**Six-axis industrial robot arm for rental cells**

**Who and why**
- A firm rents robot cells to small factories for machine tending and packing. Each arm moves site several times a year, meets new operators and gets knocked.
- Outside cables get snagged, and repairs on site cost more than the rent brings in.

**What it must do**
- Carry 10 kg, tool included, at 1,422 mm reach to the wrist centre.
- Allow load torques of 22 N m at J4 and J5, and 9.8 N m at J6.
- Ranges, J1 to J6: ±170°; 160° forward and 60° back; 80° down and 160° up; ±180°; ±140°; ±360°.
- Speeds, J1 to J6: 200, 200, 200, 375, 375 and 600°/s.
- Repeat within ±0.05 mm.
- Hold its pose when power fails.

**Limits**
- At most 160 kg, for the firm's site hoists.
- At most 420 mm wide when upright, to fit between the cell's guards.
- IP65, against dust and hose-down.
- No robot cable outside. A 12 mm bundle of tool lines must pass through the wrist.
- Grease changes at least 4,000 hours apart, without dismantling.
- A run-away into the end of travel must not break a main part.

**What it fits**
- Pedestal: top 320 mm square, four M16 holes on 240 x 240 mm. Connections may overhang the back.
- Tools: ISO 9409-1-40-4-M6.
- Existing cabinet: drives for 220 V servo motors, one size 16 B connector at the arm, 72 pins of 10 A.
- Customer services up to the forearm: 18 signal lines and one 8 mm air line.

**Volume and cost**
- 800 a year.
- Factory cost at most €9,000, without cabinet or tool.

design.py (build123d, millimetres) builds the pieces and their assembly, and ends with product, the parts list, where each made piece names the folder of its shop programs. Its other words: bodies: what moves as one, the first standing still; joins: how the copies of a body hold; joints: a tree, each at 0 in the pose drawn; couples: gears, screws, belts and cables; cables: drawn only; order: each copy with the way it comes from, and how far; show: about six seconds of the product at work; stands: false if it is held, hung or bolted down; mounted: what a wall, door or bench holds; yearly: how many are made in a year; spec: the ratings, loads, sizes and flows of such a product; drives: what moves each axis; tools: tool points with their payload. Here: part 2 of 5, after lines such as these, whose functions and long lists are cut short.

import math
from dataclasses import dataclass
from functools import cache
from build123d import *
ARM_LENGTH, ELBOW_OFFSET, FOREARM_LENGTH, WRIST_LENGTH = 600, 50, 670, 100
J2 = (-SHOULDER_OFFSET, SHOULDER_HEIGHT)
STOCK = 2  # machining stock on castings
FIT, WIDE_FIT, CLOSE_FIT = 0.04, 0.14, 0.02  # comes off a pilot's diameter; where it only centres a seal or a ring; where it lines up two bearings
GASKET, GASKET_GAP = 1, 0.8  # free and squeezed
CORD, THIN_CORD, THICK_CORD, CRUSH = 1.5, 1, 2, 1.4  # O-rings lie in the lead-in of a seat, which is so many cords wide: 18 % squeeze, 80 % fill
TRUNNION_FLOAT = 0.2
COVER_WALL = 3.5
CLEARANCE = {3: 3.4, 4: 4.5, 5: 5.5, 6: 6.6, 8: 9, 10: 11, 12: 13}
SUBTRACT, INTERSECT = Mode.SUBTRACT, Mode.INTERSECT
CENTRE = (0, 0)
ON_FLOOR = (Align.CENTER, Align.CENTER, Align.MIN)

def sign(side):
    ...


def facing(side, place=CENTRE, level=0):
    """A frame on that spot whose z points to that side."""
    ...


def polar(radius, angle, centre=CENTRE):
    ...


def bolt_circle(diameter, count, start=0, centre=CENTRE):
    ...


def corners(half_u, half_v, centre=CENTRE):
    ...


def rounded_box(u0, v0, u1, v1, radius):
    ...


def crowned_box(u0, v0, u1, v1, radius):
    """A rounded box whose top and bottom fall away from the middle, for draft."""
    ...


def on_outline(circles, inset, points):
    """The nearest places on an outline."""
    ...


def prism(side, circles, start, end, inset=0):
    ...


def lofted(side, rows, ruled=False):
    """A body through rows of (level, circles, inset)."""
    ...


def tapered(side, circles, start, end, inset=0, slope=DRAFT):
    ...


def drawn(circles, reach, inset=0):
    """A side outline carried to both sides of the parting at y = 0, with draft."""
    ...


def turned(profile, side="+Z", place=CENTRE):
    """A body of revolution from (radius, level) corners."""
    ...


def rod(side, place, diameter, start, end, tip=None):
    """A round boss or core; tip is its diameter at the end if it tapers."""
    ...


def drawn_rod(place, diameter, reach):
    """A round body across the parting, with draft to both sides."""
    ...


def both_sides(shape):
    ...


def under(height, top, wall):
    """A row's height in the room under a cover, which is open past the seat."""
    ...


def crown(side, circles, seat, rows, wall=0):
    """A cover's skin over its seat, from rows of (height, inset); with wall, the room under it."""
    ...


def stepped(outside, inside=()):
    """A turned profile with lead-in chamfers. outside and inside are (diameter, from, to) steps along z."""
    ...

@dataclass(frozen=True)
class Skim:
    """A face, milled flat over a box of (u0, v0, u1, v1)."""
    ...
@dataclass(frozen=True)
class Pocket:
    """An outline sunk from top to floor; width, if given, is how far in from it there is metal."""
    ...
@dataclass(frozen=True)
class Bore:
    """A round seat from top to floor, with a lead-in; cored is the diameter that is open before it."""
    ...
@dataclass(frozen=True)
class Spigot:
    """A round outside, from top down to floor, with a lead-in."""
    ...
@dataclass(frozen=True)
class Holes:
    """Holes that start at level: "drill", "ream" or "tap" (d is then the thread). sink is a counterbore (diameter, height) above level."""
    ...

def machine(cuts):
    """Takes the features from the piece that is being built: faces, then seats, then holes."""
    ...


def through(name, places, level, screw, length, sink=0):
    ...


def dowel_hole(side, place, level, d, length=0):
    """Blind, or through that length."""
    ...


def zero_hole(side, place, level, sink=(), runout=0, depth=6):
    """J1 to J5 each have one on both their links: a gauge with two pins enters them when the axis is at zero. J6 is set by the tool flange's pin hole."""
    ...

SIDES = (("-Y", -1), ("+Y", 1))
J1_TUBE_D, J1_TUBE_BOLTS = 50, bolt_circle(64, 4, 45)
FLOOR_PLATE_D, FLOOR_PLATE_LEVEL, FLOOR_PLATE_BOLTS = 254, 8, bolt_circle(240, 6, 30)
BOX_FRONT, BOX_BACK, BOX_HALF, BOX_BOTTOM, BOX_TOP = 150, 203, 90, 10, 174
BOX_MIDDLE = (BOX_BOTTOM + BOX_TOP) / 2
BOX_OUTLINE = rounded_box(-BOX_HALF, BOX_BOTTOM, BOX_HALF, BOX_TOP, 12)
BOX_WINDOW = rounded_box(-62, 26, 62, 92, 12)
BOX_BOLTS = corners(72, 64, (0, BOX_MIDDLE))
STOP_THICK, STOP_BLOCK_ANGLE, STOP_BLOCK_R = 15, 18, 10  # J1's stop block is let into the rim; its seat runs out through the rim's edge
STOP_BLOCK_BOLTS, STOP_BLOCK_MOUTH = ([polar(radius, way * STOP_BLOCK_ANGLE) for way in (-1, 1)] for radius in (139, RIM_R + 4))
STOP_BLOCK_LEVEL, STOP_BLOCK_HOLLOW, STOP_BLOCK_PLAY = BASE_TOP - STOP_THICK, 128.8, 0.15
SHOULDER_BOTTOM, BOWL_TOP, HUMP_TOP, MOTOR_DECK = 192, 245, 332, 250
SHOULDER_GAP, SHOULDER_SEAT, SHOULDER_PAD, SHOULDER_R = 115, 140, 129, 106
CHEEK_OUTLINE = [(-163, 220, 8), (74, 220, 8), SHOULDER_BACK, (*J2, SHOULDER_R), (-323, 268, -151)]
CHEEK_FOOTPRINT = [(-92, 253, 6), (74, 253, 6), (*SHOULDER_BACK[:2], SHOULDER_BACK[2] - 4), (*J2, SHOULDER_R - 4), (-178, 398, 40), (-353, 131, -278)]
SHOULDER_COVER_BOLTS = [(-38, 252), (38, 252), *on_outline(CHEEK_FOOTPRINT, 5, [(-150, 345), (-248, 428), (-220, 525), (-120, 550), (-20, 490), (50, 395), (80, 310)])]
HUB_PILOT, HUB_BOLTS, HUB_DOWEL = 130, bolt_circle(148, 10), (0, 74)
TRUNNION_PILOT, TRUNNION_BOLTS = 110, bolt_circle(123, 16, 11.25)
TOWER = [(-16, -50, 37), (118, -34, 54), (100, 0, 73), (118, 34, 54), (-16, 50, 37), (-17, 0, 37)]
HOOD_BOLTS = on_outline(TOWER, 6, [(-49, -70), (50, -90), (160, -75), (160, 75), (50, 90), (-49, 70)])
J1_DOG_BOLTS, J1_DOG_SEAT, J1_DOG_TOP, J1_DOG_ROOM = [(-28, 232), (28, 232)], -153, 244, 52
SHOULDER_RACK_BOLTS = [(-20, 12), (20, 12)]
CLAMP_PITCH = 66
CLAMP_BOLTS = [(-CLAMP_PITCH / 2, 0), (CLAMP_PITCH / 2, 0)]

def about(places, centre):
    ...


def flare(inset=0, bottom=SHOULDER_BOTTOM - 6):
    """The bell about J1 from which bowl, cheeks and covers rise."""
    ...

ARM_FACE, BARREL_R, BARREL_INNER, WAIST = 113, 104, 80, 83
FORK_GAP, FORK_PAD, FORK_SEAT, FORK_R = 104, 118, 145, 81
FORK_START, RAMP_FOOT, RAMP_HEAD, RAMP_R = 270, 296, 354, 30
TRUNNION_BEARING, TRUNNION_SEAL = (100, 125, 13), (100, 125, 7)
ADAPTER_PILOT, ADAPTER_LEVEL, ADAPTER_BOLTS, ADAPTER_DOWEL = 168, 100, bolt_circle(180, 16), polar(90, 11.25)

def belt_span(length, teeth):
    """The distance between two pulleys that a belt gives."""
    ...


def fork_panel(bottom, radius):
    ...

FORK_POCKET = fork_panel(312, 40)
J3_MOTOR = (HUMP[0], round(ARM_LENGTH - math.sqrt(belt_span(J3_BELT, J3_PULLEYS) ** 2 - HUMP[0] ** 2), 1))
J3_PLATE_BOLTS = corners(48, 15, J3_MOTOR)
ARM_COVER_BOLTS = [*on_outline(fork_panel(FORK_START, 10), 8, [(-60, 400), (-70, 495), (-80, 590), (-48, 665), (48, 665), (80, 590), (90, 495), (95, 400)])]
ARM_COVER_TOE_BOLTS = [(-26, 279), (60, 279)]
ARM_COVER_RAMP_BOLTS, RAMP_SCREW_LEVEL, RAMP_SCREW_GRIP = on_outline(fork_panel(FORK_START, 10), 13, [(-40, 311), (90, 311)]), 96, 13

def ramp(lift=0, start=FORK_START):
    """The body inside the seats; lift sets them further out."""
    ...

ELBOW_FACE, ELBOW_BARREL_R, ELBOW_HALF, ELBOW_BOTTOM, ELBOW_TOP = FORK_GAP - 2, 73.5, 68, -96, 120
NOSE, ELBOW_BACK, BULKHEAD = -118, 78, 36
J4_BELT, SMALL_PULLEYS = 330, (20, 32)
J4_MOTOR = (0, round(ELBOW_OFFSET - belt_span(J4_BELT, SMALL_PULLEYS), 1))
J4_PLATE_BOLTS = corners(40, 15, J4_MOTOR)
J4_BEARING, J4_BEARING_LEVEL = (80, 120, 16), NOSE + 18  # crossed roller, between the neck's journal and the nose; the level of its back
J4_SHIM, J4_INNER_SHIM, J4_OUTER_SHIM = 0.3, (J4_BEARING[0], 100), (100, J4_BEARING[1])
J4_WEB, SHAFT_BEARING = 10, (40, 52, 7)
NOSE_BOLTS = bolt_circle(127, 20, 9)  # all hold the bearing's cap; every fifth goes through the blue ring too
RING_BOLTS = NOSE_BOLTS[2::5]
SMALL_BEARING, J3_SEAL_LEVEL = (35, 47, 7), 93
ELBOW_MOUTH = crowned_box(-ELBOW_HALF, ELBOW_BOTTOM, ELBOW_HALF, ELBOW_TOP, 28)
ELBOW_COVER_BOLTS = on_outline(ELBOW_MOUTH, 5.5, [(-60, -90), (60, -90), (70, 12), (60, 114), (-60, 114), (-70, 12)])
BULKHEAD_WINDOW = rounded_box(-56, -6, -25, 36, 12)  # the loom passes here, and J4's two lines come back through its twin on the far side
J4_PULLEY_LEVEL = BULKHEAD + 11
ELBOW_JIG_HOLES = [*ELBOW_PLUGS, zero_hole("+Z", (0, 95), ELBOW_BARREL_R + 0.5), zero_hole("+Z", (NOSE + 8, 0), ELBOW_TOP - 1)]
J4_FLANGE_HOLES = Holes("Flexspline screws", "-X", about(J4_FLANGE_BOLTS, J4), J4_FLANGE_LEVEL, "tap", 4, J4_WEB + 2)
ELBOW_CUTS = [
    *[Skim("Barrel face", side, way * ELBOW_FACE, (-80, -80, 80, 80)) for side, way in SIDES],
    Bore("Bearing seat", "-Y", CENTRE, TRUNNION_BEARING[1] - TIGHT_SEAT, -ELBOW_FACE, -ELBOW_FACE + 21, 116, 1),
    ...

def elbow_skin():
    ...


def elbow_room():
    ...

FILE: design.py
@cache
def make_elbow():
    with BuildPart() as elbow:
        add(elbow_skin())
        add(elbow_room(), mode=SUBTRACT)
        machine([*ELBOW_CUTS, *ELBOW_JIG_HOLES, J4_FLANGE_HOLES])
    return elbow.part


# ================================================================ neck and forearm
FOREARM_BACK, FOREARM_GAP, FOREARM_PAD, FOREARM_SEAT, THROAT = 350, 48, 54, 62, 106
NECK_BACK, NECK_D, NECK_FLANGE, NECK_PILOT = FOREARM_LENGTH + J4_BEARING_LEVEL, 100, 14, 76
NECK_NOSE, NECK_SHOULDER = FOREARM_LENGTH + NOSE, NECK_BACK - J4_BEARING[2] - J4_SHIM  # where it enters the elbow, and where its journal begins
NECK_BOLTS = corners(38, 38)
NECK_DOWEL, NECK_SLEEVE = (46, 0), (95, NECK_D, 14)  # the sleeve is the seal's hard track
NECK_BOSS, NECK_BOSS_TOP = NECK_NOSE - 45, 54
FOREARM_MOUTH = 68
J4_PILOT, J4_OUTPUT_BOLTS, J4_TUBE_D = (36, 4), bolt_circle(52, 8), 26
NECK_WEB = NECK_BACK - 11
J4_DOWEL = polar(26, 22.5)
NECK_ZERO = zero_hole("+Z", (NECK_BOSS, 0), NECK_BOSS_TOP)
NECK_CUTS = [
    Skim("Pilot's end", "-X", FOREARM_BACK - 4, (-42, -42, 42, 42), 4),
    Spigot("Pilot", "-X", CENTRE, NECK_PILOT - FIT, FOREARM_BACK - 4, FOREARM_BACK, 36),
    Holes("Forearm screws", "-X", NECK_BOLTS, FOREARM_BACK, "drill", CLEARANCE[6], NECK_FLANGE + 2),
    dowel_hole("-X", NECK_DOWEL, FOREARM_BACK, 6),
    Holes("Reducer screw seats", "-X", J4_OUTPUT_BOLTS, NECK_WEB, "drill", 0, 0, (15.5, 3)),
    Skim("Back", "+X", NECK_BACK, (-43, -43, 43, 43), 4),
    Spigot("Journal", "+X", CENTRE, J4_BEARING[0] - CLOSE_FIT, NECK_BACK, NECK_SHOULDER),
    Spigot("Clearance for the ring", "+X", CENTRE, NECK_D, NECK_SHOULDER, NECK_NOSE - 21),
    Spigot("Sleeve seat", "+X", CENTRE, NECK_SLEEVE[0] - FIT, NECK_SHOULDER, NECK_NOSE - NECK_SLEEVE[2]),
    Bore("Pilot seat", "+X", CENTRE, J4_PILOT[0], NECK_BACK, NECK_BACK - J4_PILOT[1] - 0.5, 20),
    Bore("Tube seat", "+X", CENTRE, J4_TUBE_D + 0.2, NECK_BACK - J4_PILOT[1] - 0.5, NECK_WEB - STOCK - 2, 20),
    Holes("Reducer screws", "+X", J4_OUTPUT_BOLTS, NECK_BACK, "drill", CLEARANCE[5], 13),
    dowel_hole("+X", J4_DOWEL, NECK_BACK, 4),
    *[Pocket("Screw scoop", side, rounded_box(FOREARM_BACK + NECK_FLANGE, z0, FOREARM_BACK + 116, z1, 8.5), way * 54, way * 31) for side, way in SIDES for z0, z1 in ((-62, -22), (22, 62))],
]


@cache
def neck_skin():
    r, journal = NECK_D / 2, J4_BEARING[0] / 2 + STOCK
    with BuildPart() as skin:
        add(turned([(0, FOREARM_BACK - 8), (41, FOREARM_BACK - 8), (41, FOREARM_BACK), (r + 4, FOREARM_BACK), (r + 4, FOREARM_BACK + 20), (r - 1, FOREARM_BACK + 110), (r - 1, NECK_NOSE - 30),
                    (r + STOCK, NECK_NOSE - 19), (r + STOCK, NECK_SHOULDER + 1), (journal, NECK_SHOULDER + 3), (journal, NECK_BACK + 4), (0, NECK_BACK + 4)], "+X"))
        add(prism("+X", crowned_box(-57, -55, 57, 55, 22), FOREARM_BACK - 5, FOREARM_BACK + 22) & drawn(rounded_box(FOREARM_BACK - 3.5, -70, FOREARM_BACK + NECK_FLANGE + 3.5, 70, 2), 60))
        add(drawn(rounded_box(NECK_BOSS - 10, r - 8, NECK_BOSS + 10, NECK_BOSS_TOP, 3), 10))
        add(drawn(rounded_box(FOREARM_BACK - 7.5, -70, NECK_BACK + 3.5, 70, 2), 60), mode=INTERSECT)
    return skin.part


@cache
def neck_room():
    with BuildPart() as room:
        add(turned([(0, FOREARM_BACK - 14), (34, FOREARM_BACK - 14), (34, FOREARM_BACK + NECK_FLANGE), (48.5, FOREARM_BACK + 26), (44, FOREARM_BACK + 110), (44, NECK_NOSE - 22), (41, NECK_NOSE - 14),
                    (41, NECK_SHOULDER - 11), (34, NECK_SHOULDER - 4), (34, NECK_WEB - STOCK), (10.5, NECK_WEB - STOCK), (10.5, NECK_BACK + 10), (0, NECK_BACK + 10)], "+X"))
        add([prism("+X", rounded_box(y - 20, z - 20, y + 20, z + 20, 8), FOREARM_BACK, FOREARM_BACK + 121) for y, z in corners(46.5, 37.5)], mode=SUBTRACT)
    return room.part


@cache
def make_neck():
    with BuildPart() as neck:
        add(neck_skin())
        add(neck_room(), mode=SUBTRACT)
        machine([*NECK_CUTS, NECK_ZERO])
    return neck.part


def forearm_outline(back):
    return [(0, 0, 54), (back - 16, -42, 16), (back - 16, 42, 16)]


FOREARM_OUTLINE, FOREARM_PANEL = forearm_outline(FOREARM_BACK + 3), forearm_outline(FOREARM_BACK - 3)
FOREARM_COVER_BOLTS = on_outline(FOREARM_PANEL, 6, [(-55, 0), *[(x, way * 55) for way in (-1, 1) for x in (0, 82, 174, 266, 334)]])
CABLE_WINDOW = rounded_box(48, -16, 88, 16, 15.5)
J5_PILOT, J5_CASE_BOLTS = 70, bolt_circle(78, 8, 22.5)
J5_BELT, J6_BELT = 655, 500  # each on two equal pulleys, so that its teeth pass the cable window with 3 to spare
J5_MOTOR, J6_MOTOR = ((round(belt_span(length, SMALL_PULLEYS[1:] * 2), 1), 0) for length in (J5_BELT, J6_BELT))
FOREARM_MOTORS = {"+Y": J5_MOTOR, "-Y": J6_MOTOR}
WRIST_PLATE_BOLTS = corners(43, 22)
FOREARM_SOCKET = Holes("User socket", "+Z", [(298, 4)], 56, "tap", 16, 11, (26, 4))
FOREARM_UNION = Holes("Air union", "+Z", [(308, -24)], 56, "tap", 16, 11, (24, 4))
FOREARM_CUTS = [
    *[cut for side, way in SIDES for cut in (
        Skim("Cover seat", side, way * FOREARM_SEAT, (-56, -60, FOREARM_BACK + 4, 60)),
        Bore("Flange pad", side, CENTRE, 86, way * (FOREARM_PAD + STOCK), way * FOREARM_PAD, 62, 0),
        Bore("Pilot seat", side, CENTRE, J5_PILOT, way * FOREARM_PAD, way * (FOREARM_GAP - 1), 62, CRUSH * THIN_CORD),
        Pocket("Motor pad", side, rounded_box(FOREARM_MOTORS[side][0] - 54, -35, FOREARM_MOTORS[side][0] + 54, 35, 9), way * (FOREARM_PAD + STOCK), way * FOREARM_PAD, 22),
        Holes("Flange screws", side, J5_CASE_BOLTS, way * FOREARM_PAD, "tap", 3, 7.5),
        Holes("Motor plate screws", side, about(WRIST_PLATE_BOLTS, FOREARM_MOTORS[side]), way * FOREARM_PAD, "tap", 4, 9),
        Holes("Cover screws", side, FOREARM_COVER_BOLTS, way * FOREARM_SEAT, "tap", 4, 8))],
    Skim("Neck face", "+X", FOREARM_BACK, (-64, -58, 64, 58), 4),
    Bore("Neck seat", "+X", CENTRE, NECK_PILOT, FOREARM_BACK, FOREARM_BACK - 5, FOREARM_MOUTH, CRUSH * THIN_CORD),
    Holes("Neck screws", "+X", NECK_BOLTS, FOREARM_BACK, "tap", 6, 13),
    dowel_hole("+X", NECK_DOWEL, FOREARM_BACK, 6),
    FOREARM_SOCKET, FOREARM_UNION, zero_hole("+Z", (22, 55), 53.5, runout=1),
]


# Each motor goes in through a window on its own side; its plugs are reached through one opposite
FOREARM_WINDOWS = [*[(side, rounded_box(x - 35, -32, x + 35, 32, 6)) for side, (x, _) in FOREARM_MOTORS.items()], ("-Y", rounded_box(232, -27, 300, 27, 12)), ("+Y", rounded_box(128, -27, 185, 27, 12))]


@cache
def forearm_gap():
    return prism("+Z", rounded_box(-90, -FOREARM_GAP, THROAT, FOREARM_GAP, 8), -80, 80)


@cache
def forearm_skin():
    with BuildPart() as skin:
        add(drawn(FOREARM_OUTLINE, FOREARM_SEAT + STOCK))
        add(forearm_gap(), mode=SUBTRACT)
    return skin.part


@cache
def forearm_pockets():
    with BuildPart() as pocket:
        add(tapered("+Y", FOREARM_PANEL, FOREARM_SEAT + STOCK + 1, FOREARM_PAD + STOCK, 10.5, slope=0.04))
        add(tapered("+Y", CABLE_WINDOW, 50, FOREARM_SEAT + 6, -4.5, slope=0.03), mode=SUBTRACT)
    return both_sides(pocket.part)


@cache
def forearm_room():
    with BuildPart() as room:
        add(prism("+X", rounded_box(-FOREARM_GAP, -49, FOREARM_GAP, 49, 10), THROAT + 6, FOREARM_BACK - 17))
        add(rod("+X", CENTRE, FOREARM_MOUTH, FOREARM_BACK - 30, FOREARM_BACK + 10))
        add([prism("+Y", window, 0, sign(side) * (FOREARM_SEAT - 2)) for side, window in FOREARM_WINDOWS])
        add(rod("+Y", CENTRE, 62, -FOREARM_SEAT + 2, FOREARM_SEAT - 2))
        add(prism("+Y", CABLE_WINDOW, -FOREARM_SEAT - 6, FOREARM_SEAT + 6))
    return room.part


@cache
def make_forearm():
    with BuildPart() as forearm:
        add(forearm_skin())
        add(forearm_pockets(), mode=SUBTRACT)
        add(forearm_room(), mode=SUBTRACT)
        machine(FOREARM_CUTS)
    return forearm.part


# ================================================================ wrist body
WRIST_R, WRIST_FACE, WRIST_FRONT, WRIST_SEAT, WRIST_BACK = 46.5, 46.5, -72, 30, 44
J5_OUTPUT_D, J5_OUTPUT_BOLTS, J5_DOWEL, J5_SEAL = 62, bolt_circle(30, 6, 30), (26, 0), (J5_PILOT, 80, 7)
WRIST_WEB, SLEEVE_BOLTS = WRIST_SEAT - 6, bolt_circle(52, 8, 22.5)  # J5's output is screwed to this web from the gear room
WRIST_ZERO = zero_hole("+Z", (-60, 0), WRIST_R)
# The gear room is filled from below, by weight, to four fifths, so that the grease can expand; the air leaves by the port on top
WRIST_PORTS = [Holes("Grease port", side, [place], sign(side) * (WRIST_R + 1), "tap", 6, 12, runout=runout) for side, place, runout in (("-Z", (-36, 0), 15), ("+Z", (10, 0), 1))]
GREASE_ROOM_R, GREASE_ROOM_HALF = 39, 19
J5_SEAL_LEVEL = WRIST_FACE - 7.5
J6_CASE_D, J6_CASE_BOLTS, WRIST_TUBE_SEAL, MITRE_ROOM = 70, bolt_circle(84, 8, 22.5), (16, 24, 5), 44
WRIST_CUTS = [
    *[cut for side, way in SIDES for cut in (
        Skim("Side", side, way * WRIST_FACE, (-50, -48, 48, 48)),
        Bore("Seal seat", side, CENTRE, J5_SEAL[1], way * WRIST_FACE, way * J5_SEAL_LEVEL, 56),
        Bore("Clearance", side, CENTRE, J5_PILOT + 3, way * J5_SEAL_LEVEL, way * 36, 56, 0),
        Bore("Flange seat", side, CENTRE, J5_OUTPUT_D, way * 36, way * WRIST_SEAT, 40))],
    Holes("Sleeve screws", "-Y", SLEEVE_BOLTS, -WRIST_SEAT, "tap", 3, 7),
    Bore("Gear room", "-Y", CENTRE, MITRE_ROOM, -WRIST_SEAT, WRIST_WEB, 40),
    Holes("Reducer screws", "+Y", J5_OUTPUT_BOLTS, WRIST_SEAT, "drill", CLEARANCE[5], 10),
    dowel_hole("+Y", J5_DOWEL, WRIST_SEAT, 4),
    Skim("Front", "-X", WRIST_FRONT, (-47, -47, 47, 47), 4),
    Bore("Reducer seat", "-X", CENTRE, J6_CASE_D, WRIST_FRONT, -43, 40, CRUSH * THIN_CORD),
    Bore("Gear room", "-X", CENTRE, MITRE_ROOM, -43, -8, 40, 0),
    Holes("Cap screws", "-X", J6_CASE_BOLTS, WRIST_FRONT, "tap", 3, 9),
    Skim("Back", "+X", WRIST_BACK, (-48, -20, 48, 20), 4),
    Holes("Tube hole", "+X", [CENTRE], WRIST_BACK, "drill", 18, 27),
    Bore("Tube seal seat", "+X", CENTRE, WRIST_TUBE_SEAL[1], WRIST_BACK, WRIST_BACK - 6, 18),
]


@cache
def wrist_skin():
    with BuildPart() as skin:
        add(drawn_rod(CENTRE, 2 * WRIST_R + 2, WRIST_FACE + STOCK))
        add(rod("+X", CENTRE, 2 * WRIST_R, WRIST_FRONT - 4, -5) & drawn(rounded_box(WRIST_FRONT - 3, -60, 10, 60, 2), 50))
    return skin.part


@cache
def wrist_room():
    with BuildPart() as room:
        add(turned([(0, -55), (28, -55), (28, -32), (20, -32), (20, WRIST_WEB - STOCK), (8, WRIST_WEB - STOCK), (8, 32), (28, 32), (28, 55), (0, 55)], "+Y"))
        add(turned([(0, WRIST_FRONT - 8), (32, WRIST_FRONT - 8), (32, -45), (19.5, -45), (19.5, -1), (0, -1)], "+X"))
        add(turned([(0, -GREASE_ROOM_HALF), (GREASE_ROOM_R - 4, -GREASE_ROOM_HALF), (GREASE_ROOM_R, 4 - GREASE_ROOM_HALF), (GREASE_ROOM_R, GREASE_ROOM_HALF - 4),
                    (GREASE_ROOM_R - 4, GREASE_ROOM_HALF), (0, GREASE_ROOM_HALF)], "+Y").cut(rod("+X", CENTRE, 32, WRIST_BACK - 11, WRIST_BACK)))
    return room.part


@cache
def make_wrist_body():
    with BuildPart() as body:
        add(wrist_skin())
        add(wrist_room(), mode=SUBTRACT)
        machine([*WRIST_CUTS, *WRIST_PORTS, WRIST_ZERO])
    return body.part


# ================================================================ covers
# Each is drawn for the far side; the near one is its mirror image. Rows are (height over the seat, inset).
SCREW_LAND, SEAT_STOCK = 5, 1.5  # metal under a screw's head; stock on the seat
SHOULDER_COVER_ROWS = [(-SEAT_STOCK, 2.9), (14, 4.5), (27, 8.5), (38, 15), (44, 22), (46, 31)]
FOREARM_COVER_ROWS = [(-SEAT_STOCK, 1.2, 0), (7, 2.2, 2), (13.5, 5.5, 6), (18.5, 11, 10), (21.2, 17, 13), (22, 23, 14)]  # and how far the back end has run out
HOOD_ROWS = [(-SEAT_STOCK, 0), (16, 1.2), (32, 3), (47, 9), (57, 20), (60, 32)]
ELBOW_COVER_ROWS = [(-SEAT_STOCK, ELBOW_TOP, 0), (12, 113, 1.2), (24, 101, 3), (34, 90, 7), (40, 83, 14), (42, 81, 22)]  # height, top, inset
ARM_COVER_ROWS = [(WAIST - 2, FORK_START - 1, 16, 1.7), (93, 278, 17, 2), (103, 295, 20, 2.3), (123, 308, 32, 2.7), (145, 313, 50, 3.3), (159, 315, 64, 6), (168, 316, 70, 12), (171, 316, 72, 19)]  # y, bottom, corner, inset
COVER_STUDS = 26  # two tapped bosses for cable brackets, this far from the axis
SHOULDER_COVER_SEAT, FOREARM_COVER_SEAT, ARM_COVER_SEAT = SHOULDER_SEAT + GASKET_GAP, FOREARM_SEAT + GASKET_GAP, FORK_SEAT + GASKET_GAP
HOOD_SEAT, ELBOW_COVER_SEAT = HUMP_TOP + GASKET_GAP, ELBOW_BACK + GASKET_GAP


@dataclass(frozen=True)
class Scallops:
    """A cover's screws sit on milled lands, in cast scallops that open through its edge. The wall goes round each."""
    side: str
    places: list
    seat: float
    height: float
    edge: list
    radius: float = 4.8
    grip: float = SCREW_LAND

    @property
    def land(self):
        return self.seat + sign(self.side) * self.grip

    def slots(self, radius):
        outside = on_outline(self.edge, -8, self.places)
        return [[(*place, radius), (*mouth, radius + 1.5)] for place, mouth in zip(self.places, outside)]

    def hollows(self):
        return [tapered(self.side, slot, self.land + sign(self.side) * SEAT_STOCK, self.seat + sign(self.side) * self.height, slope=-0.025) for slot in self.slots(self.radius)]

    def walls(self):
        return [tapered(self.side, slot, self.seat - sign(self.side) * 5, self.seat + sign(self.side) * self.height, slope=-0.025) for slot in self.slots(self.radius + 3.2)]

    def cuts(self):
        lands = [Pocket("Screw land", self.side, slot, self.land + sign(self.side) * SEAT_STOCK, self.land) for slot in self.slots(self.radius - 0.2)]
        return [*lands, Holes("Screw holes", self.side, self.places, self.land, "drill", CLEARANCE[4], self.grip + 0.5)]


SHOULDER_STUDS = Holes("Bracket holes", "+Y", [(J2[0] + way * COVER_STUDS, J2[1] + 30) for way in (-1, 1)], SHOULDER_COVER_SEAT + SHOULDER_COVER_ROWS[-1][0], "tap", 5, 12)
ARM_STUDS = Holes("Bracket holes", "+Y", [(way * COVER_STUDS, ARM_LENGTH + 4) for way in (-1, 1)], ARM_COVER_ROWS[-1][0], "tap", 5, 12)
FOREARM_STUDS = Holes("Bracket holes", "+Y", corners(10, 16, (294, 0)), FOREARM_COVER_SEAT + FOREARM_COVER_ROWS[-1][0], "tap", 5, 12)
COVER_PORT = Holes("Purge port", "+Y", [(0, 272)], 177.5, "tap", 6, 10, (12, 7))
SHOULDER_SCALLOPS = Scallops("+Y", SHOULDER_COVER_BOLTS, SHOULDER_COVER_SEAT, 50, CHEEK_FOOTPRINT)
ARM_SCALLOPS = [Scallops("+Y", places, seat, 30, fork_panel(FORK_START, 10)) for places, seat in ((ARM_COVER_BOLTS, ARM_COVER_SEAT), (ARM_COVER_TOE_BOLTS, WAIST + GASKET_GAP))]
RAMP_SCALLOPS = Scallops("+Y", ARM_COVER_RAMP_BOLTS, RAMP_SCREW_LEVEL, 60, fork_panel(FORK_START, 10), grip=RAMP_SCREW_GRIP)
FOREARM_SCALLOPS = Scallops("+Y", FOREARM_COVER_BOLTS, FOREARM_COVER_SEAT, 25, FOREARM_PANEL)
HOOD_SCALLOPS = Scallops("+Z", HOOD_BOLTS, HOOD_SEAT, 64, TOWER, 5.8)
ELBOW_SCALLOPS = Scallops("+X", ELBOW_COVER_BOLTS, ELBOW_COVER_SEAT, 46, ELBOW_MOUTH)


def stud_bosses(studs):
    return [rod("+Y", place, 14, studs.level - 1, studs.level - 9, 12) for place in studs.places]


SHOULDER_COVER_CUTS = [Skim("Seat", "-Y", SHOULDER_COVER_SEAT, (-256, BOWL_TOP, 84, 566), SEAT_STOCK), *SHOULDER_SCALLOPS.cuts()]
FOREARM_COVER_CUTS = [Skim("Seat", "-Y", FOREARM_COVER_SEAT, (-54, -58, FOREARM_BACK, 58), SEAT_STOCK), *FOREARM_SCALLOPS.cuts()]
HOOD_CUTS = [Skim("Seat", "-Z", HOOD_SEAT, (-55, -89, 174, 89), SEAT_STOCK), *HOOD_SCALLOPS.cuts()]

ELBOW_COVER_CUTS = [Skim("Seat", "-X", ELBOW_COVER_SEAT, (-ELBOW_HALF, ELBOW_BOTTOM, ELBOW_HALF, ELBOW_TOP), SEAT_STOCK), *ELBOW_SCALLOPS.cuts()]
ARM_COVER_CUTS = [cut for scallops in ARM_SCALLOPS for cut in scallops.cuts()]


@cache
def shoulder_cover_skin():
    with BuildPart() as skin:
        add(crown("+Y", CHEEK_OUTLINE, SHOULDER_COVER_SEAT, SHOULDER_COVER_ROWS))
        add(flare(), mode=INTERSECT)
        add(tapered("+Y", rounded_box(-300, BOWL_TOP + 0.8, 120, 600, 5), SHOULDER_SEAT - 3, 190), mode=INTERSECT)
        add(SHOULDER_SCALLOPS.hollows(), mode=SUBTRACT)
    return skin.part


@cache
def shoulder_cover_room():
    with BuildPart() as room:
        add(crown("+Y", CHEEK_OUTLINE, SHOULDER_COVER_SEAT, SHOULDER_COVER_ROWS, COVER_WALL + 1))
        add(flare(COVER_WALL + 2), mode=INTERSECT)
        add(tapered("+Y", rounded_box(-300, BOWL_TOP + 5, 120, 600, 5), SHOULDER_SEAT - 4, 190), mode=INTERSECT)
        add([*SHOULDER_SCALLOPS.walls(), *stud_bosses(SHOULDER_STUDS), rod("+Y", COVER_PORT.places[0], 20, COVER_PORT.level + 6, COVER_PORT.level - 7, 17)], mode=SUBTRACT)
    return room.part


@cache
def make_far_shoulder_cover():
    with BuildPart() as cover:
        add(shoulder_cover_skin())
        add(shoulder_cover_room(), mode=SUBTRACT)
        machine([*SHOULDER_COVER_CUTS, SHOULDER_STUDS, COVER_PORT])
    return cover.part


@cache
def arm_cover_skin():
    with BuildPart() as skin:
        add(lofted("+Y", [(y, fork_panel(bottom, corner), inset) for y, bottom, corner, inset in ARM_COVER_ROWS]))
        add([hollow for scallops in (*ARM_SCALLOPS, RAMP_SCALLOPS) for hollow in scallops.hollows()], mode=SUBTRACT)
    return skin.part


@cache
def arm_cover_room():
    with BuildPart() as room:
        add(lofted("+Y", [(y - (COVER_WALL + 0.7) * (y - WAIST) / 88, fork_panel(bottom + 3, corner), inset + COVER_WALL + 0.3) for y, bottom, corner, inset in ARM_COVER_ROWS[2:]]))
        add(ARM_SCALLOPS[0].walls() + RAMP_SCALLOPS.walls() + stud_bosses(ARM_STUDS), mode=SUBTRACT)
    return room.part


@cache
def arm_cover_casting(stock=SEAT_STOCK):
    with BuildPart() as casting:
        add(arm_cover_skin())
        add(arm_cover_room(), mode=SUBTRACT)
        add(ramp(GASKET_GAP - stock, 200), mode=SUBTRACT)
    return casting.part


@cache
def make_far_arm_cover():
    with BuildPart() as cover:
        add(arm_cover_casting(0))
        machine([*ARM_COVER_CUTS, *RAMP_SCALLOPS.cuts(), ARM_STUDS])
    return cover.part


def forearm_crown(wall=0):
    top = FOREARM_COVER_ROWS[-1][0]
    return lofted("+Y", [(FOREARM_COVER_SEAT + under(h, top, wall), forearm_outline(FOREARM_BACK - 3 - run * (1 + wall / 20)), inset + wall) for h, inset, run in FOREARM_COVER_ROWS])


@cache
def forearm_cover_skin():
    with BuildPart() as skin:
        add(forearm_crown())
        add(tapered("+Y", CABLE_WINDOW, FOREARM_SEAT - 4, 90, slope=-0.03), mode=SUBTRACT)
        add(FOREARM_SCALLOPS.hollows(), mode=SUBTRACT)
    return skin.part


@cache
def forearm_cover_room():
    with BuildPart() as room:
        add(forearm_crown(COVER_WALL))
        add(tapered("+Y", CABLE_WINDOW, FOREARM_SEAT - 4, 90, -3.4, slope=-0.03), mode=SUBTRACT)
        add(FOREARM_SCALLOPS.walls() + stud_bosses(FOREARM_STUDS), mode=SUBTRACT)
    return room.part


@cache
def make_forearm_cover():
    with BuildPart() as cover:
        add(forearm_cover_skin())
        add(forearm_cover_room(), mode=SUBTRACT)
        machine([*FOREARM_COVER_CUTS, FOREARM_STUDS])
    return cover.part


@cache
def hood_skin():
    return crown("+Z", TOWER, HOOD_SEAT, HOOD_ROWS).cut(*HOOD_SCALLOPS.hollows())


@cache
def hood_room():
    return crown("+Z", TOWER, HOOD_SEAT, HOOD_ROWS, COVER_WALL).cut(*HOOD_SCALLOPS.walls())


@cache
def make_motor_hood():
    with BuildPart() as hood:
        add(hood_skin())
        add(hood_room(), mode=SUBTRACT)
        machine(HOOD_CUTS)
    return hood.part


def elbow_cover_body(wall=0):
    depth = ELBOW_COVER_ROWS[-1][0]
    return lofted("+X", [(ELBOW_COVER_SEAT + under(h, depth, wall), crowned_box(-ELBOW_HALF, ELBOW_BOTTOM, ELBOW_HALF, top, 28), inset + wall) for h, top, inset in ELBOW_COVER_ROWS])


@cache
def elbow_cover_skin():
    return elbow_cover_body().cut(*ELBOW_SCALLOPS.hollows())


@cache
def elbow_cover_room():
    return elbow_cover_body(COVER_WALL + 0.5).cut(*ELBOW_SCALLOPS.walls())


@cache
def make_elbow_cover():
    with BuildPart() as cover:
        add(elbow_cover_skin())
        add(elbow_cover_room(), mode=SUBTRACT)
        machine(ELBOW_COVER_CUTS)
    return cover.part


def mirrored(piece):
    with BuildPart() as image:
        add(piece.mirror(Plane.XZ))
    return image.part


@cache
def make_near_shoulder_cover():
    return mirrored(make_far_shoulder_cover())


@cache
def make_near_arm_cover():
    return mirrored(make_far_arm_cover())


# ================================================================ connector box
BOX_SEAT, BOX_FLOOR, BOX_WALL, PLATE_THICK = BOX_FRONT + GASKET_GAP, 159, 4, 4
PLATE_SEAT = BOX_BACK + GASKET_GAP
PLATE_FACE = PLATE_SEAT + PLATE_THICK
PLATE_BOLTS = on_outline(BOX_OUTLINE, 6, [*corners(100, 92, (0, BOX_MIDDLE)), (0, 0), (0, 190), (-100, BOX_MIDDLE), (100, BOX_MIDDLE)])
CONNECTOR, BASE_SOCKET, BASE_UNION, RELEASE_BUTTON, BREATHER = (-45, BOX_MIDDLE), (24, 80), (56, 80), (24, 42), (-8, 42)
CONNECTOR_BOLTS = corners(16, 51.5)  # size 16 B heavy-duty housing, panel cut-out 35 x 82
CELL_D, CELL_LENGTH, CELLS, CELL_CLAMP_PITCH = 26, 50, (25, 130), 76
CELL_LEDGES = [rounded_box(CELLS[0] - 22, z, CELLS[0] + 22, z + 5, 2) for z in (CELLS[1] - CELL_LENGTH / 2 - 5, CELLS[1] + CELL_LENGTH / 2 + 0.5)]
BOARD, BOARD_SIZE, BOARD_LEVEL, BOARD_BOLTS = (-50, 116), (56, 36), 164, corners(24, 14)
BOARD_PLUGS = [(10, 10), (-10, 10), (0, -11)]  # the two cells, the encoders
EARTH_POINT, EARTH_SEAT, EARTH_LEVEL = (74, 50), BOX_FLOOR - 0.5, 1 - BOX_HALF
EARTH_STUD = Holes("Earth screw", "-Y", [(172, 38)], EARTH_LEVEL, "tap", 5, 9, (11, 2))
BOX_JIG_HOLES = [Holes("Box screws", "+X", BOX_BOLTS, BOX_FLOOR, "drill", CLEARANCE[5], 12),
                 Holes("Cell clamp screws", "+X", about([(-CELL_CLAMP_PITCH / 2, 0), (CELL_CLAMP_PITCH / 2, 0)], CELLS), BOX_FLOOR, "tap", 5, 12),
                 Holes("Earth lead screw", "+X", [EARTH_POINT], BOX_FLOOR, "tap", 5, 12), Holes("Board screws", "+X", about(BOARD_BOLTS, BOARD), BOARD_LEVEL, "tap", 3, 6)]
BOX_CUTS = [
    Skim("Base seat", "-X", BOX_SEAT, (-BOX_HALF, BOX_BOTTOM, BOX_HALF, BOX_TOP), SEAT_STOCK),
    Skim("Plate seat", "+X", BOX_BACK, (-BOX_HALF, BOX_BOTTOM, BOX_HALF, BOX_TOP), SEAT_STOCK),
    Holes("Plate screws", "+X", PLATE_BOLTS, BOX_BACK, "tap", 4, 10),
    Holes("Earth lead seat", "+X", [EARTH_POINT], EARTH_SEAT, "drill", 0, 0, (12, 2)),
    EARTH_STUD,
]


@cache
def box_skin():
    return tapered("+X", BOX_OUTLINE, BOX_BACK + SEAT_STOCK, BOX_SEAT - SEAT_STOCK)


@cache
def box_room():
    with BuildPart() as room:
        add(tapered("+X", BOX_OUTLINE, BOX_BACK + 3, BOX_FLOOR, BOX_WALL, slope=0.03))
        add([turned([(0, BOX_BACK - 19), (6, BOX_BACK - 14), (6, BOX_BACK + 4), (0, BOX_BACK + 4)], "+X", place) for place in PLATE_BOLTS], mode=SUBTRACT)
        add([rod("+X", place, 8, BOX_FLOOR - 1, BOARD_LEVEL, 7) for place in about(BOARD_BOLTS, BOARD)], mode=SUBTRACT)
        add([tapered("+X", ledge, BOX_FLOOR - 1, BOX_FLOOR + 9, slope=0.03) for ledge in CELL_LEDGES], mode=SUBTRACT)
        add(tapered("+X", [(y, EARTH_STUD.places[0][1], 6) for y in (-BOX_HALF - 2, -80)], BOX_FLOOR - 1, EARTH_STUD.places[0][0] + 7, slope=0.03), mode=SUBTRACT)
        add(tapered("+X", BOX_WINDOW, BOX_FLOOR + 1, BOX_SEAT - SEAT_STOCK, -0.5, slope=0.05))
    return room.part


@cache
def make_connector_box():
    with BuildPart() as box:
        add(box_skin())
        add(box_room(), mode=SUBTRACT)
        machine(BOX_CUTS + BOX_JIG_HOLES)
    return box.part


# ================================================================ flat pieces
@dataclass(frozen=True)
class Flat:
    """A piece of sheet: its edge (or diameter) and windows as (circles, inset), round holes as (places, diameter), and holes that are drilled afterwards."""
    thickness: float
    edge: tuple
    windows: tuple = ()
    holes: tuple = ()
    drilled: tuple = ()


def slots(places, d, along):
    return tuple(([(u - along[0], v - along[1], d / 2), (u + along[0], v + along[1], d / 2)], 0) for u, v in places)


def flat_piece(flat):
    with BuildPart() as piece:
        if isinstance(flat.edge, tuple):
            add(prism("+Z", flat.edge[0], 0, flat.thickness, flat.edge[1]))
        else:
            Cylinder(flat.edge / 2, flat.thickness, align=ON_FLOOR)
        if cut := [prism("+Z", circles, -1, flat.thickness + 1, inset) for circles, inset in flat.windows] + [rod("+Z", place, d, -1, flat.thickness + 1) for places, d in flat.holes for place in places]:
            add(cut, mode=SUBTRACT)
        machine(flat.drilled)
    return piece.part


def gasket(circles, outer, inner, screws):
    return Flat(GASKET, (circles, outer), ((circles, inner),), ((screws, CLEARANCE[4]),))


def motor_plate(thickness, half_u, half_v, corner, pilot, circle, bolts, screw, along, lightening=()):
    """Slots let the motor slide, to tension its belt."""
    return Flat(thickness, (rounded_box(-half_u, -half_v, half_u, half_v, corner), 0), slots(bolts, CLEARANCE[screw], along), (([CENTRE], pilot + 0.3), *lightening),
                (Holes("Motor screws", "+Z", bolt_circle(circle, 4, 45), thickness, "tap", 5, thickness + 2),))


MOTOR_PLATE, FLOOR_CLAMP = 5, (0, 52)
FLOOR_PLATE = Flat(2, FLOOR_PLATE_D, holes=((FLOOR_PLATE_BOLTS, CLEARANCE[4]), (about(CLAMP_BOLTS, FLOOR_CLAMP), CLEARANCE[5])))
FLOOR_GASKET = Flat(GASKET, FLOOR_PLATE_D, holes=((FLOOR_PLATE_BOLTS, CLEARANCE[4]), ([CENTRE], 224)))
CONNECTOR_PLATE = Flat(PLATE_THICK, (BOX_OUTLINE, 0), ((rounded_box(CONNECTOR[0] - 17.5, CONNECTOR[1] - 41, CONNECTOR[0] + 17.5, CONNECTOR[1] + 41, 2), 0),),
                       ((PLATE_BOLTS, CLEARANCE[4]), ([BASE_SOCKET, BASE_UNION, RELEASE_BUTTON], 16.3), ([BREATHER], 12.3)), (Holes("Connector screws", "+Z", about(CONNECTOR_BOLTS, CONNECTOR), PLATE_THICK, "tap", 4, PLATE_THICK + 2),))
J3_PLATE = motor_plate(6, 55, 41, 24, 70, 90, about(J3_PLATE_BOLTS, (-J3_MOTOR[0], -J3_MOTOR[1])), 5, (0, 2))
J4_PLATE = motor_plate(MOTOR_PLATE, 49, 32, 12, 50, 70, about(J4_PLATE_BOLTS, (-J4_MOTOR[0], -J4_MOTOR[1])), 4, (0, 2))
WRIST_PLATE = motor_plate(MOTOR_PLATE, 51, 33, 9, 50, 70, WRIST_PLATE_BOLTS, 4, (2, 0), [(bolt_circle(76, 2), 15)])
# J1's stop: the dog's finger meets a pad on the block's nose at 171 degrees. The drive's peak gives 7.5 kN there. In a run-away the tapered finger bends over its 28 of free length
# (900 N m at its root, 32 kN rising to 44), and takes up the 450 J of arm, load and rotor in 0.4 rad; the dog is then replaced.
# At 44 kN each of its screws has 40 kN, of the 62 that screw and plate bear; the block bears on the end of its seat, and one of its screws has 15 kN of 24.
FINGER_ROOT_HALF, FINGER_TIP_HALF, FINGER_TIP, DOG_HALF, DOG_ROOT, DOG_FILLET = 13, 6, 176, 40, 220, 4
NOSE_HALF, NOSE_END, STOP_PAD = 12, 171, (14, 4, 14)
STOP_DOG = Flat(STOP_THICK, ([(2 - FINGER_TIP_HALF, FINGER_TIP + 2, 2), (FINGER_TIP_HALF - 2, FINGER_TIP + 2, 2), (FINGER_ROOT_HALF + DOG_FILLET, DOG_ROOT - DOG_FILLET, -DOG_FILLET),
                              *rounded_box(-DOG_HALF, DOG_ROOT, DOG_HALF, J1_DOG_TOP, 6)[1:], (6 - DOG_HALF, DOG_ROOT + 6, 6), (-FINGER_ROOT_HALF - DOG_FILLET, DOG_ROOT - DOG_FILLET, -DOG_FILLET)], 0),
                drilled=(through("Screw holes", J1_DOG_BOLTS, STOP_THICK, 12, STOP_THICK),))
STOP_BLOCK = Flat(STOP_THICK, ([(*STOP_BLOCK_BOLTS[0], STOP_BLOCK_R), (153, -NOSE_HALF - 4, -4), (NOSE_END - 2, 2 - NOSE_HALF, 2), (NOSE_END - 2, NOSE_HALF - 2, 2), (153, NOSE_HALF + 4, -4),
                                (*STOP_BLOCK_BOLTS[1], STOP_BLOCK_R), (*CENTRE, -STOP_BLOCK_HOLLOW)], 0), drilled=(through("Screw holes", STOP_BLOCK_BOLTS, STOP_THICK, 8, STOP_THICK, 8.5),))
BOX_GASKET = Flat(GASKET, (BOX_OUTLINE, 1.2), ((BOX_WINDOW, 0),), ((BOX_BOLTS, CLEARANCE[5]),))
PLATE_GASKET = gasket(BOX_OUTLINE, 0.2, 11.5, PLATE_BOLTS)
SHOULDER_GASKET = gasket(CHEEK_FOOTPRINT, -0.5, 10.5, SHOULDER_COVER_BOLTS)
HOOD_GASKET = gasket(TOWER, 0.2, 11.5, HOOD_BOLTS)
ELBOW_GASKET = gasket(ELBOW_MOUTH, 0.1, 10.9, ELBOW_COVER_BOLTS)
FOREARM_GASKET = gasket(FOREARM_PANEL, 0.6, 11.4, FOREARM_COVER_BOLTS)
WINDOW_GASKET = Flat(GASKET, (CABLE_WINDOW, -3.8), ((CABLE_WINDOW, -0.2),))


def make_floor_plate():
    return flat_piece(FLOOR_PLATE)


def make_connector_plate():
    return flat_piece(CONNECTOR_PLATE)


def make_j3_motor_plate():
    return flat_piece(J3_PLATE)


def make_j4_motor_plate():
    return flat_piece(J4_PLATE)


def make_wrist_motor_plate():
    return flat_piece(WRIST_PLATE)


def make_stop_dog():
    return flat_piece(STOP_DOG)


def make_stop_block():
    return flat_piece(STOP_BLOCK)


def make_floor_gasket():
    return flat_piece(FLOOR_GASKET)


def make_box_gasket():
    return flat_piece(BOX_GASKET)


def make_plate_gasket():
    return flat_piece(PLATE_GASKET)


def make_shoulder_gasket():
    return flat_piece(SHOULDER_GASKET)


def make_hood_gasket():
    return flat_piece(HOOD_GASKET)


def make_elbow_gasket():
    return flat_piece(ELBOW_GASKET)


def make_forearm_gasket():
    return flat_piece(FOREARM_GASKET)


def make_window_gasket():
    return flat_piece(WINDOW_GASKET)


SQUEEZE = (GASKET - GASKET_GAP) / 2


@cache
def arm_gasket_outline():
    with BuildPart() as ring:
        add(prism("+Y", fork_panel(FORK_START - 0.5, 17), 70, 160, 3.4))
        add(prism("+Y", FORK_POCKET, 60, 170, 12.5), mode=SUBTRACT)
        add([rod("+Y", place, CLEARANCE[4], 60, 170) for place in ARM_COVER_BOLTS + ARM_COVER_RAMP_BOLTS + ARM_COVER_TOE_BOLTS], mode=SUBTRACT)
    return ring.part


@cache
def make_far_arm_gasket():
    with BuildPart() as gasket:
        add(arm_gasket_outline())
        add(ramp(GASKET - SQUEEZE, 200), mode=INTERSECT)
        add(ramp(-SQUEEZE, 200), mode=SUBTRACT)
    return gasket.part


def make_near_arm_gasket():
    return mirrored(make_far_arm_gasket())


# Each line of the loom has its diameter and its lane. Clamps, racks and grommets grip the loom on both sides of J1 to J4, and each motor's lines leave it
# only behind the grip on that motor's own link, so no joint works a plug
LINES = {"J1 power": (8, (-6.5, 10.2)), "J1 signal": (5, (5.5, 8.4)), "J2 power": (8, (-5.5, -10)), "J2 signal": (5, (4.5, -8.6)), "J3 power": (7, (-13.8, 3.2)), "J3 signal": (5, (-11.6, -3)),
         "J4 power": (6, (13.2, 3.2)), "J4 signal": (5, (11.6, -3)), "J5 power": (6, (-7.1, 2.6)), "J5 signal": (5, (-6.2, -3.2)), "J6 power": (6, (7.1, 2.6)), "J6 signal": (5, (6.2, -3.2)),
         "user": (7, (0, -3.6)), "air": (8, (0, 4.1))}
ELBOW_WAYS = {"J4 power": (-45, 4), "J4 signal": (-36, 4), "J5 power": (-31.3, 16.6), "J5 signal": (-32.4, 24.2), "J6 power": (-49.7, 16.6), "J6 signal": (-48.6, 24.2),
              "user": (-40.5, 24.7), "air": (-40.5, 14.7)}
FOREARM_WAYS = {"J5 power": (-12, -18), "J5 signal": (-22, -6), "J6 power": (14, -16), "J6 signal": (16, 16), "user": (4, 8), "air": (-22, 8)}
FOREARM_VENT = ((0, -26), 5)  # the forearm breathes through it, along the loom's way to the breather
GROMMET_THICK, ELBOW_GROMMET_LEVEL, FOREARM_GROMMET_LEVEL = 10, BULKHEAD - 8, FOREARM_BACK - 16
GROMMET_ROWS = [(0, 1), (2.5, -1.2), (GROMMET_THICK, -1.2)]  # level, inset from its window: a lead-in, then oversize


def grommet(body, ways, *vents):
    # It is slit to each hole when the loom goes in, and closes on the lines as it is pressed home; the slits aren't drawn
    with BuildPart() as piece:
        add(body)
        add([rod("+Z", place, d, -1, GROMMET_THICK + 1) for place, d in (*[(place, LINES[name][0]) for name, place in ways.items()], *vents)], mode=SUBTRACT)
    return piece.part


def make_elbow_grommet():
    return grommet(lofted("+Z", [(z, BULKHEAD_WINDOW, inset) for z, inset in GROMMET_ROWS], ruled=True), ELBOW_WAYS)


def make_forearm_grommet():
    return grommet(turned([(0, 0), *[(FOREARM_MOUTH / 2 - inset, z) for z, inset in GROMMET_ROWS], (0, GROMMET_THICK)]), FOREARM_WAYS, FOREARM_VENT)


CLAMP_SHEET, CLAMP_WIDTH, CLINCH_HOLE = 1.5, 16, 6.4
LINER_THICK, LINER_SQUEEZE = 12, 0.6


@dataclass(frozen=True)
class Liner:
    """A rubber block about middle, whose window hugs the bundle's outer lines. Its saddle is lower than it, and squeezes it shut on them."""
    # It is slit at one side when the loom goes in; the slit isn't drawn
    span: float
    height: float
    middle: tuple
    outer_lines: str

    def flat(self):
        (u, v), lines = self.middle, [LINES[name] for name in self.outer_lines.split(", ")]
        edge = rounded_box(u - self.span / 2, v - self.height / 2, u + self.span / 2, v + self.height / 2, 2)
        return Flat(LINER_THICK, (edge, 0), (([(*lane, d / 2) for d, lane in lines], 0),))

    def saddle(self, hole):
        return (self.span, self.height - LINER_SQUEEZE, CLAMP_PITCH, hole)


LOOM_LINER = Liner(40, 34, (-0.5, 0), "J2 power, J2 signal, J4 signal, J4 power, J1 signal, J1 power, J3 power, J3 signal")
ARM_LINER = Liner(40, 28, (-0.5, -3), "J2 power, J2 signal, J4 signal, J4 power, air, J3 power, J3 signal")
# Span, height, screw pitch and hole; the floor clamp has clinch nuts, and is screwed on from outside
FLOOR_SADDLE = LOOM_LINER.saddle(CLINCH_HOLE)
SHOULDER_SADDLE, ARM_SADDLE, CELL_SADDLE = LOOM_LINER.saddle(CLEARANCE[5]), ARM_LINER.saddle(CLEARANCE[5]), (2 * CELL_D + 0.4, CELL_D, CELL_CLAMP_PITCH, CLEARANCE[5])


@cache
def make_loom_liner():
    return flat_piece(LOOM_LINER.flat())


def make_arm_liner():
    return flat_piece(ARM_LINER.flat())


def saddle(span, height, pitch, hole):
    """A strap over a bundle, with its feet on z = 0. Its bends have the sheet's thickness as their radius."""
    t, foot = CLAMP_SHEET, pitch / 2 + 7
    middle = [(-foot, t / 2), (-(span + t) / 2, t / 2), (-(span + t) / 2, height + t / 2)]
    with BuildPart() as strap:
        with BuildSketch(Plane.XZ):
            with BuildLine():
                FilletPolyline(*middle, *[(-x, z) for x, z in middle[::-1]], radius=1.5 * t)
            trace(line_width=t)
        extrude(amount=CLAMP_WIDTH / 2, both=True)
        with Locations((-pitch / 2, 0), (pitch / 2, 0)):
            Hole(hole / 2)
    return strap.part


def make_floor_clamp():
    return saddle(*FLOOR_SADDLE)


def make_shoulder_clamp():
    return saddle(*SHOULDER_SADDLE)


def make_arm_clamp():
    return saddle(*ARM_SADDLE)


def make_cell_clamp():
    return saddle(*CELL_SADDLE)


COUPLER_D, COUPLER_LENGTH, RACK_PITCH = 14, 36, 16
BRACKET_SHEET, BRACKET_CORNER, HOLDER_NOSE, HOLDER_LENGTH = 2, 6, 4.5, 22


@dataclass(frozen=True)
class Rack:
    """Where the loom parts. Its in-line connectors stand in a rubber holder, whose nose grips their lines on the joint's side. The nose is pressed into an angle bracket.
    The bracket's foot lies on z = 0 and points along +y, as the lines do; its leg stands on y = 0, and the window's middle lies so high."""
    rows: tuple
    rise: float
    width: float
    foot: float
    bolts: list
    screw: int

    def ways(self):
        """Each line's place in the holder."""
        rows = [row.split(", ") for row in self.rows]
        return {name: (RACK_PITCH * (i - (len(row) - 1) / 2), RACK_PITCH * (k - (len(rows) - 1) / 2)) for k, row in enumerate(rows) for i, name in enumerate(row)}

    def window(self, level=0):
        u, v = (half + 6 for half in max(self.ways().values()))
        return rounded_box(-u, level - v, u, level + v, 6)

    @property
    def height(self):
        return self.window(self.rise)[-1][1] + 10

    @property
    def holder_at(self):
        return facing("-Y", (0, self.rise), HOLDER_NOSE)


# The arm's loom parts from the base's under the near shoulder cover, and the wrist's from the arm's under the elbow cover
SHOULDER_RACK = Rack(("J3 power, J5 power, air, J6 power", "J3 signal, user, J6 signal, J4 power", "J5 signal, J2 power, J2 signal, J4 signal"), 29, 72, 20, SHOULDER_RACK_BOLTS, 5)
ELBOW_RACK_Y = 22  # its leg stands beside J4's belt, and its foot lies under two screws of the motor's plate
ELBOW_RACK = Rack(("J5 power, J6 power", "user, air", "J5 signal, J6 signal"), 46, 44, 26, [(J4_MOTOR[1] - z, y - ELBOW_RACK_Y) for y, z in J4_PLATE_BOLTS if y > 0], 4)


def bracket(rack):
    t = BRACKET_SHEET
    with BuildPart() as angle:
        with BuildSketch(Plane.YZ):
            with BuildLine():
                FilletPolyline((rack.foot, t / 2), (t / 2, t / 2), (t / 2, rack.height), radius=1.5 * t)
            trace(line_width=t)
        extrude(amount=rack.width / 2, both=True)
        fillet(angle.edges().filter_by(Axis.Y).group_by(Axis.Z)[-1] + angle.edges().filter_by(Axis.Z).group_by(Axis.Y)[-1], BRACKET_CORNER)
        add([prism("+Y", rack.window(rack.rise), -1, t + 1), *[rod("+Z", place, CLEARANCE[rack.screw], -1, t + 1) for place in rack.bolts]], mode=SUBTRACT)
    return angle.part


def holder(rack):
    # It is slit to each hole when the loom goes in, and closes on the lines as it is pressed home; the slits aren't drawn
    (_, lead_in), (start, oversize), _ = GROMMET_ROWS
    with BuildPart() as piece:
        add(lofted("+Z", [(z, rack.window(), inset) for z, inset in ((0, lead_in), (start, oversize), (HOLDER_NOSE, oversize))], ruled=True))
        add(prism("+Z", rack.window(), HOLDER_NOSE, HOLDER_LENGTH, -3))
        add([rod("+Z", place, LINES[name][0], -1, GROMMET_THICK) for name, place in rack.ways().items()] + holder_sockets(rack), mode=SUBTRACT)
    return piece.part


def holder_sockets(rack):
    return [rod("+Z", place, COUPLER_D - 0.4, GROMMET_THICK, HOLDER_LENGTH + 1) for place in rack.ways().values()]


def make_shoulder_bracket():
    return bracket(SHOULDER_RACK)


def make_elbow_bracket():
    return bracket(ELBOW_RACK)


def make_shoulder_holder():
    return holder(SHOULDER_RACK)


def make_elbow_holder():
    return holder(ELBOW_RACK)


BOARD_THICK, BOARD_CORNER, BOARD_HOLE = 1.6, 2, 3.2


def make_battery_board():
    with BuildPart() as board:
        with BuildSketch():
            RectangleRounded(*BOARD_SIZE, BOARD_CORNER)
            with Locations(*BOARD_BOLTS):
                Circle(BOARD_HOLE / 2, mode=SUBTRACT)
        extrude(amount=BOARD_THICK)
    return board.part


# ================================================================ turned pieces
@dataclass(frozen=True)
class Round:
    """A turned piece: (diameter, from, to) steps outside and inside, and what is milled or drilled afterwards."""
    outside: list
    inside: list = ()
    cuts: list = ()

    def profile(self):
        return stepped(self.outside, self.inside)


def round_piece(shape):
    with BuildPart() as piece:
        with BuildSketch(Plane.XZ):
            Polygon(*shape.profile(), align=None)
        revolve(axis=Axis.Z)
        machine(shape.cuts)
    return piece.part


TIGHT = 0.01  # a k5 shaft, or the seat of the smallest bearings
J2_OUTPUT_LEVEL, J2_OUTPUT_BOLTS, J2_CASE_BOLTS, J2_MOTOR_LEVEL = 112, bolt_circle(88, 9), bolt_circle(147, 16, 11.25), 44
J4_INPUT_LEVEL, J4_INPUT_BOLTS, J1_GEAR_BOLTS, J1_GEAR_LEVEL = -72, bolt_circle(50, 6), bolt_circle(88, 6), 203
J4_OUTPUT_LEVEL, J4_SPLINE_D, J4_SPLINE_BOLTS, J4_SEAL = -90, 85, bolt_circle(75, 12, 15), (35, 42, 4)
J4_OUTPUT_THICK, BEARING_CAP_D, BEARING_CAP_THICK = J4_OUTPUT_LEVEL - J4_BEARING_LEVEL, 133, 4
J6_OUTPUT_LEVEL, J6_OUTPUT_BOLTS, WRIST_TUBE_D, CAP_SEAT, CAP_SEAL = 12 - WRIST_LENGTH, bolt_circle(59, 8, 22.5), 16, -80, (68, 76, 5)
RING_SEAL, MITRE_BEARING, MITRE_SEAL, MITRE_BORE = (NECK_D, 115, 8), (15, 24, 5), (15, 22, 5), 22
J2_DOWEL, J6_DOWEL, J2_GREASE_WAYS, HUB_CAP = (-44, 0), (29.5, 0), [(0, -27), (0, 27)], (24, 7)
# DIN 6885, by shaft: width, depth in the shaft, height over it, depth of the hub's keyway. Hollow shafts and the mitre gears take the low form.
LOW_KEY, KEY_LENGTH = (5, 1.9, 1.1, 1.3), 12
KEYS = {14: (5, 3, 2, 2.3), 19: (6, 3, 2.5, 2.8), 22: (6, 3, 2.5, 2.8), 35: LOW_KEY}
J4_KEY_LEVEL, MITRE_KEY_LEVEL, PULLEY_KEY_LEVEL = J4_PULLEY_LEVEL - J4_INPUT_LEVEL, -13, 35
MITRE_BEARING_LEVELS = (2.5, 27)


def keyseat(shaft, start, size):
    width, depth, *_ = size
    return Pocket("Keyseat", "+X", rounded_box(-width / 2, start, width / 2, start + KEY_LENGTH, width / 2 - 0.05), shaft / 2, shaft / 2 - depth)


def seen_from_inside(place):
    """A place (x, z) on a link's far side, in the frame of a flange that faces +y."""
    return (place[0], -place[1])


J1_TUBE = Round([(76, -5, 0), (J1_TUBE_D - FIT, 0, 152)], [(44, -5, 152)], [Holes("Screw holes", "-Z", J1_TUBE_BOLTS, -5, "drill", CLEARANCE[4], 6)])

# The bearing opposite a reducer floats: its inner ring slides on the oiled journal (g6), and two jacking screws draw the trunnion.
TRUNNION = Round([(TRUNNION_BEARING[0] - CLOSE_FIT, -38, -14), (TRUNNION_PILOT - TRUNNION_FLOAT, -14, 0), (133, 0, 6)], [(92, -38, 6)],
                 [through("Screw holes", TRUNNION_BOLTS, 6, 5, 6), Holes("Jacking holes", "+Z", bolt_circle(123, 2), 6, "tap", 5, 8)])
J2_HUB = Round([(40 - FIT, -22, -17), (HUB_PILOT - TRUNNION_FLOAT / 2, -17, 0), (166, 0, 10)], [(HUB_CAP[0], -22, -5), (112, -5, 10)],
               [through("Cheek screws", HUB_BOLTS, 10, 8, 10, 3), through("Reducer screws", J2_OUTPUT_BOLTS, -5, 10, 12), Holes("Grease ports", "+Z", J2_GREASE_WAYS, -5, "tap", 8, 15),
                dowel_hole("+Z", seen_from_inside(HUB_DOWEL), 10, 6, 10), dowel_hole("+Z", J2_DOWEL, -5, 6, 12)])
# The adapter keeps the reducer in line with the bearing opposite: its short pilot is a light press fit, drawn home by its screws and out by two jacking screws.
J2_ADAPTER = Round([(ADAPTER_PILOT - 1, -56, -10), (ADAPTER_PILOT + 0.08, -10, 0), (191, 0, 6)], [(110, -56, -50.5), (130, -50.5, -28), (161, -28, 6)],
                   [through("Arm screws", ADAPTER_BOLTS, 6, 6, 6), Holes("Reducer screws", "+Z", J2_CASE_BOLTS, -28, "tap", 6, 13), Holes("Motor screws", "-Z", bolt_circle(145, 4, 45), -56, "tap", 8, 15),
                    dowel_hole("+Z", seen_from_inside(ADAPTER_DOWEL), 6, 6, 6), Holes("Jacking holes", "+Z", bolt_circle(180, 2, 78.75), 6, "tap", 6, 8)])
J4_SHAFT = Round([(33 - FIT, -3, 0), (57, 0, 5), (43, 5, 17), (SHAFT_BEARING[0] + TIGHT, 17, 25), (36, 25, 101), (SMALL_BEARING[0] + TIGHT, 101, 110), (35 - FIT, 110, 132)], [(29, -3, 132)],
                 [Holes("Screw holes", "-Z", J4_INPUT_BOLTS, 0, "drill", CLEARANCE[3], 6), keyseat(35, J4_KEY_LEVEL, LOW_KEY)])
# The output plate joins the circular spline to the neck, and clamps the main bearing's inner ring against the neck's shoulder; the cap clamps the outer ring.
J4_OUTPUT = Round([(91, -3, J4_OUTPUT_THICK), (J4_PILOT[0] - FIT, J4_OUTPUT_THICK, J4_OUTPUT_THICK + J4_PILOT[1])],
                  [(J4_SPLINE_D, -3, 0), (J4_SEAL[1], 0, J4_SEAL[2]), (38, J4_SEAL[2], J4_SEAL[2] + 1), (28, J4_SEAL[2] + 1, J4_OUTPUT_THICK + J4_PILOT[1])],
                  [through("Spline screws", J4_SPLINE_BOLTS, J4_OUTPUT_THICK, 4, J4_OUTPUT_THICK, 4.5), Holes("Neck screws", "+Z", J4_OUTPUT_BOLTS, J4_OUTPUT_THICK, "tap", 5, J4_OUTPUT_THICK + 2),
                   dowel_hole("+Z", seen_from_inside(J4_DOWEL), J4_OUTPUT_THICK, 4)])
CAP_BOLTS, CAP_PILOT_LEVEL = [place for place in NOSE_BOLTS if place not in RING_BOLTS], NOSE + J4_BEARING[2] - J4_BEARING_LEVEL
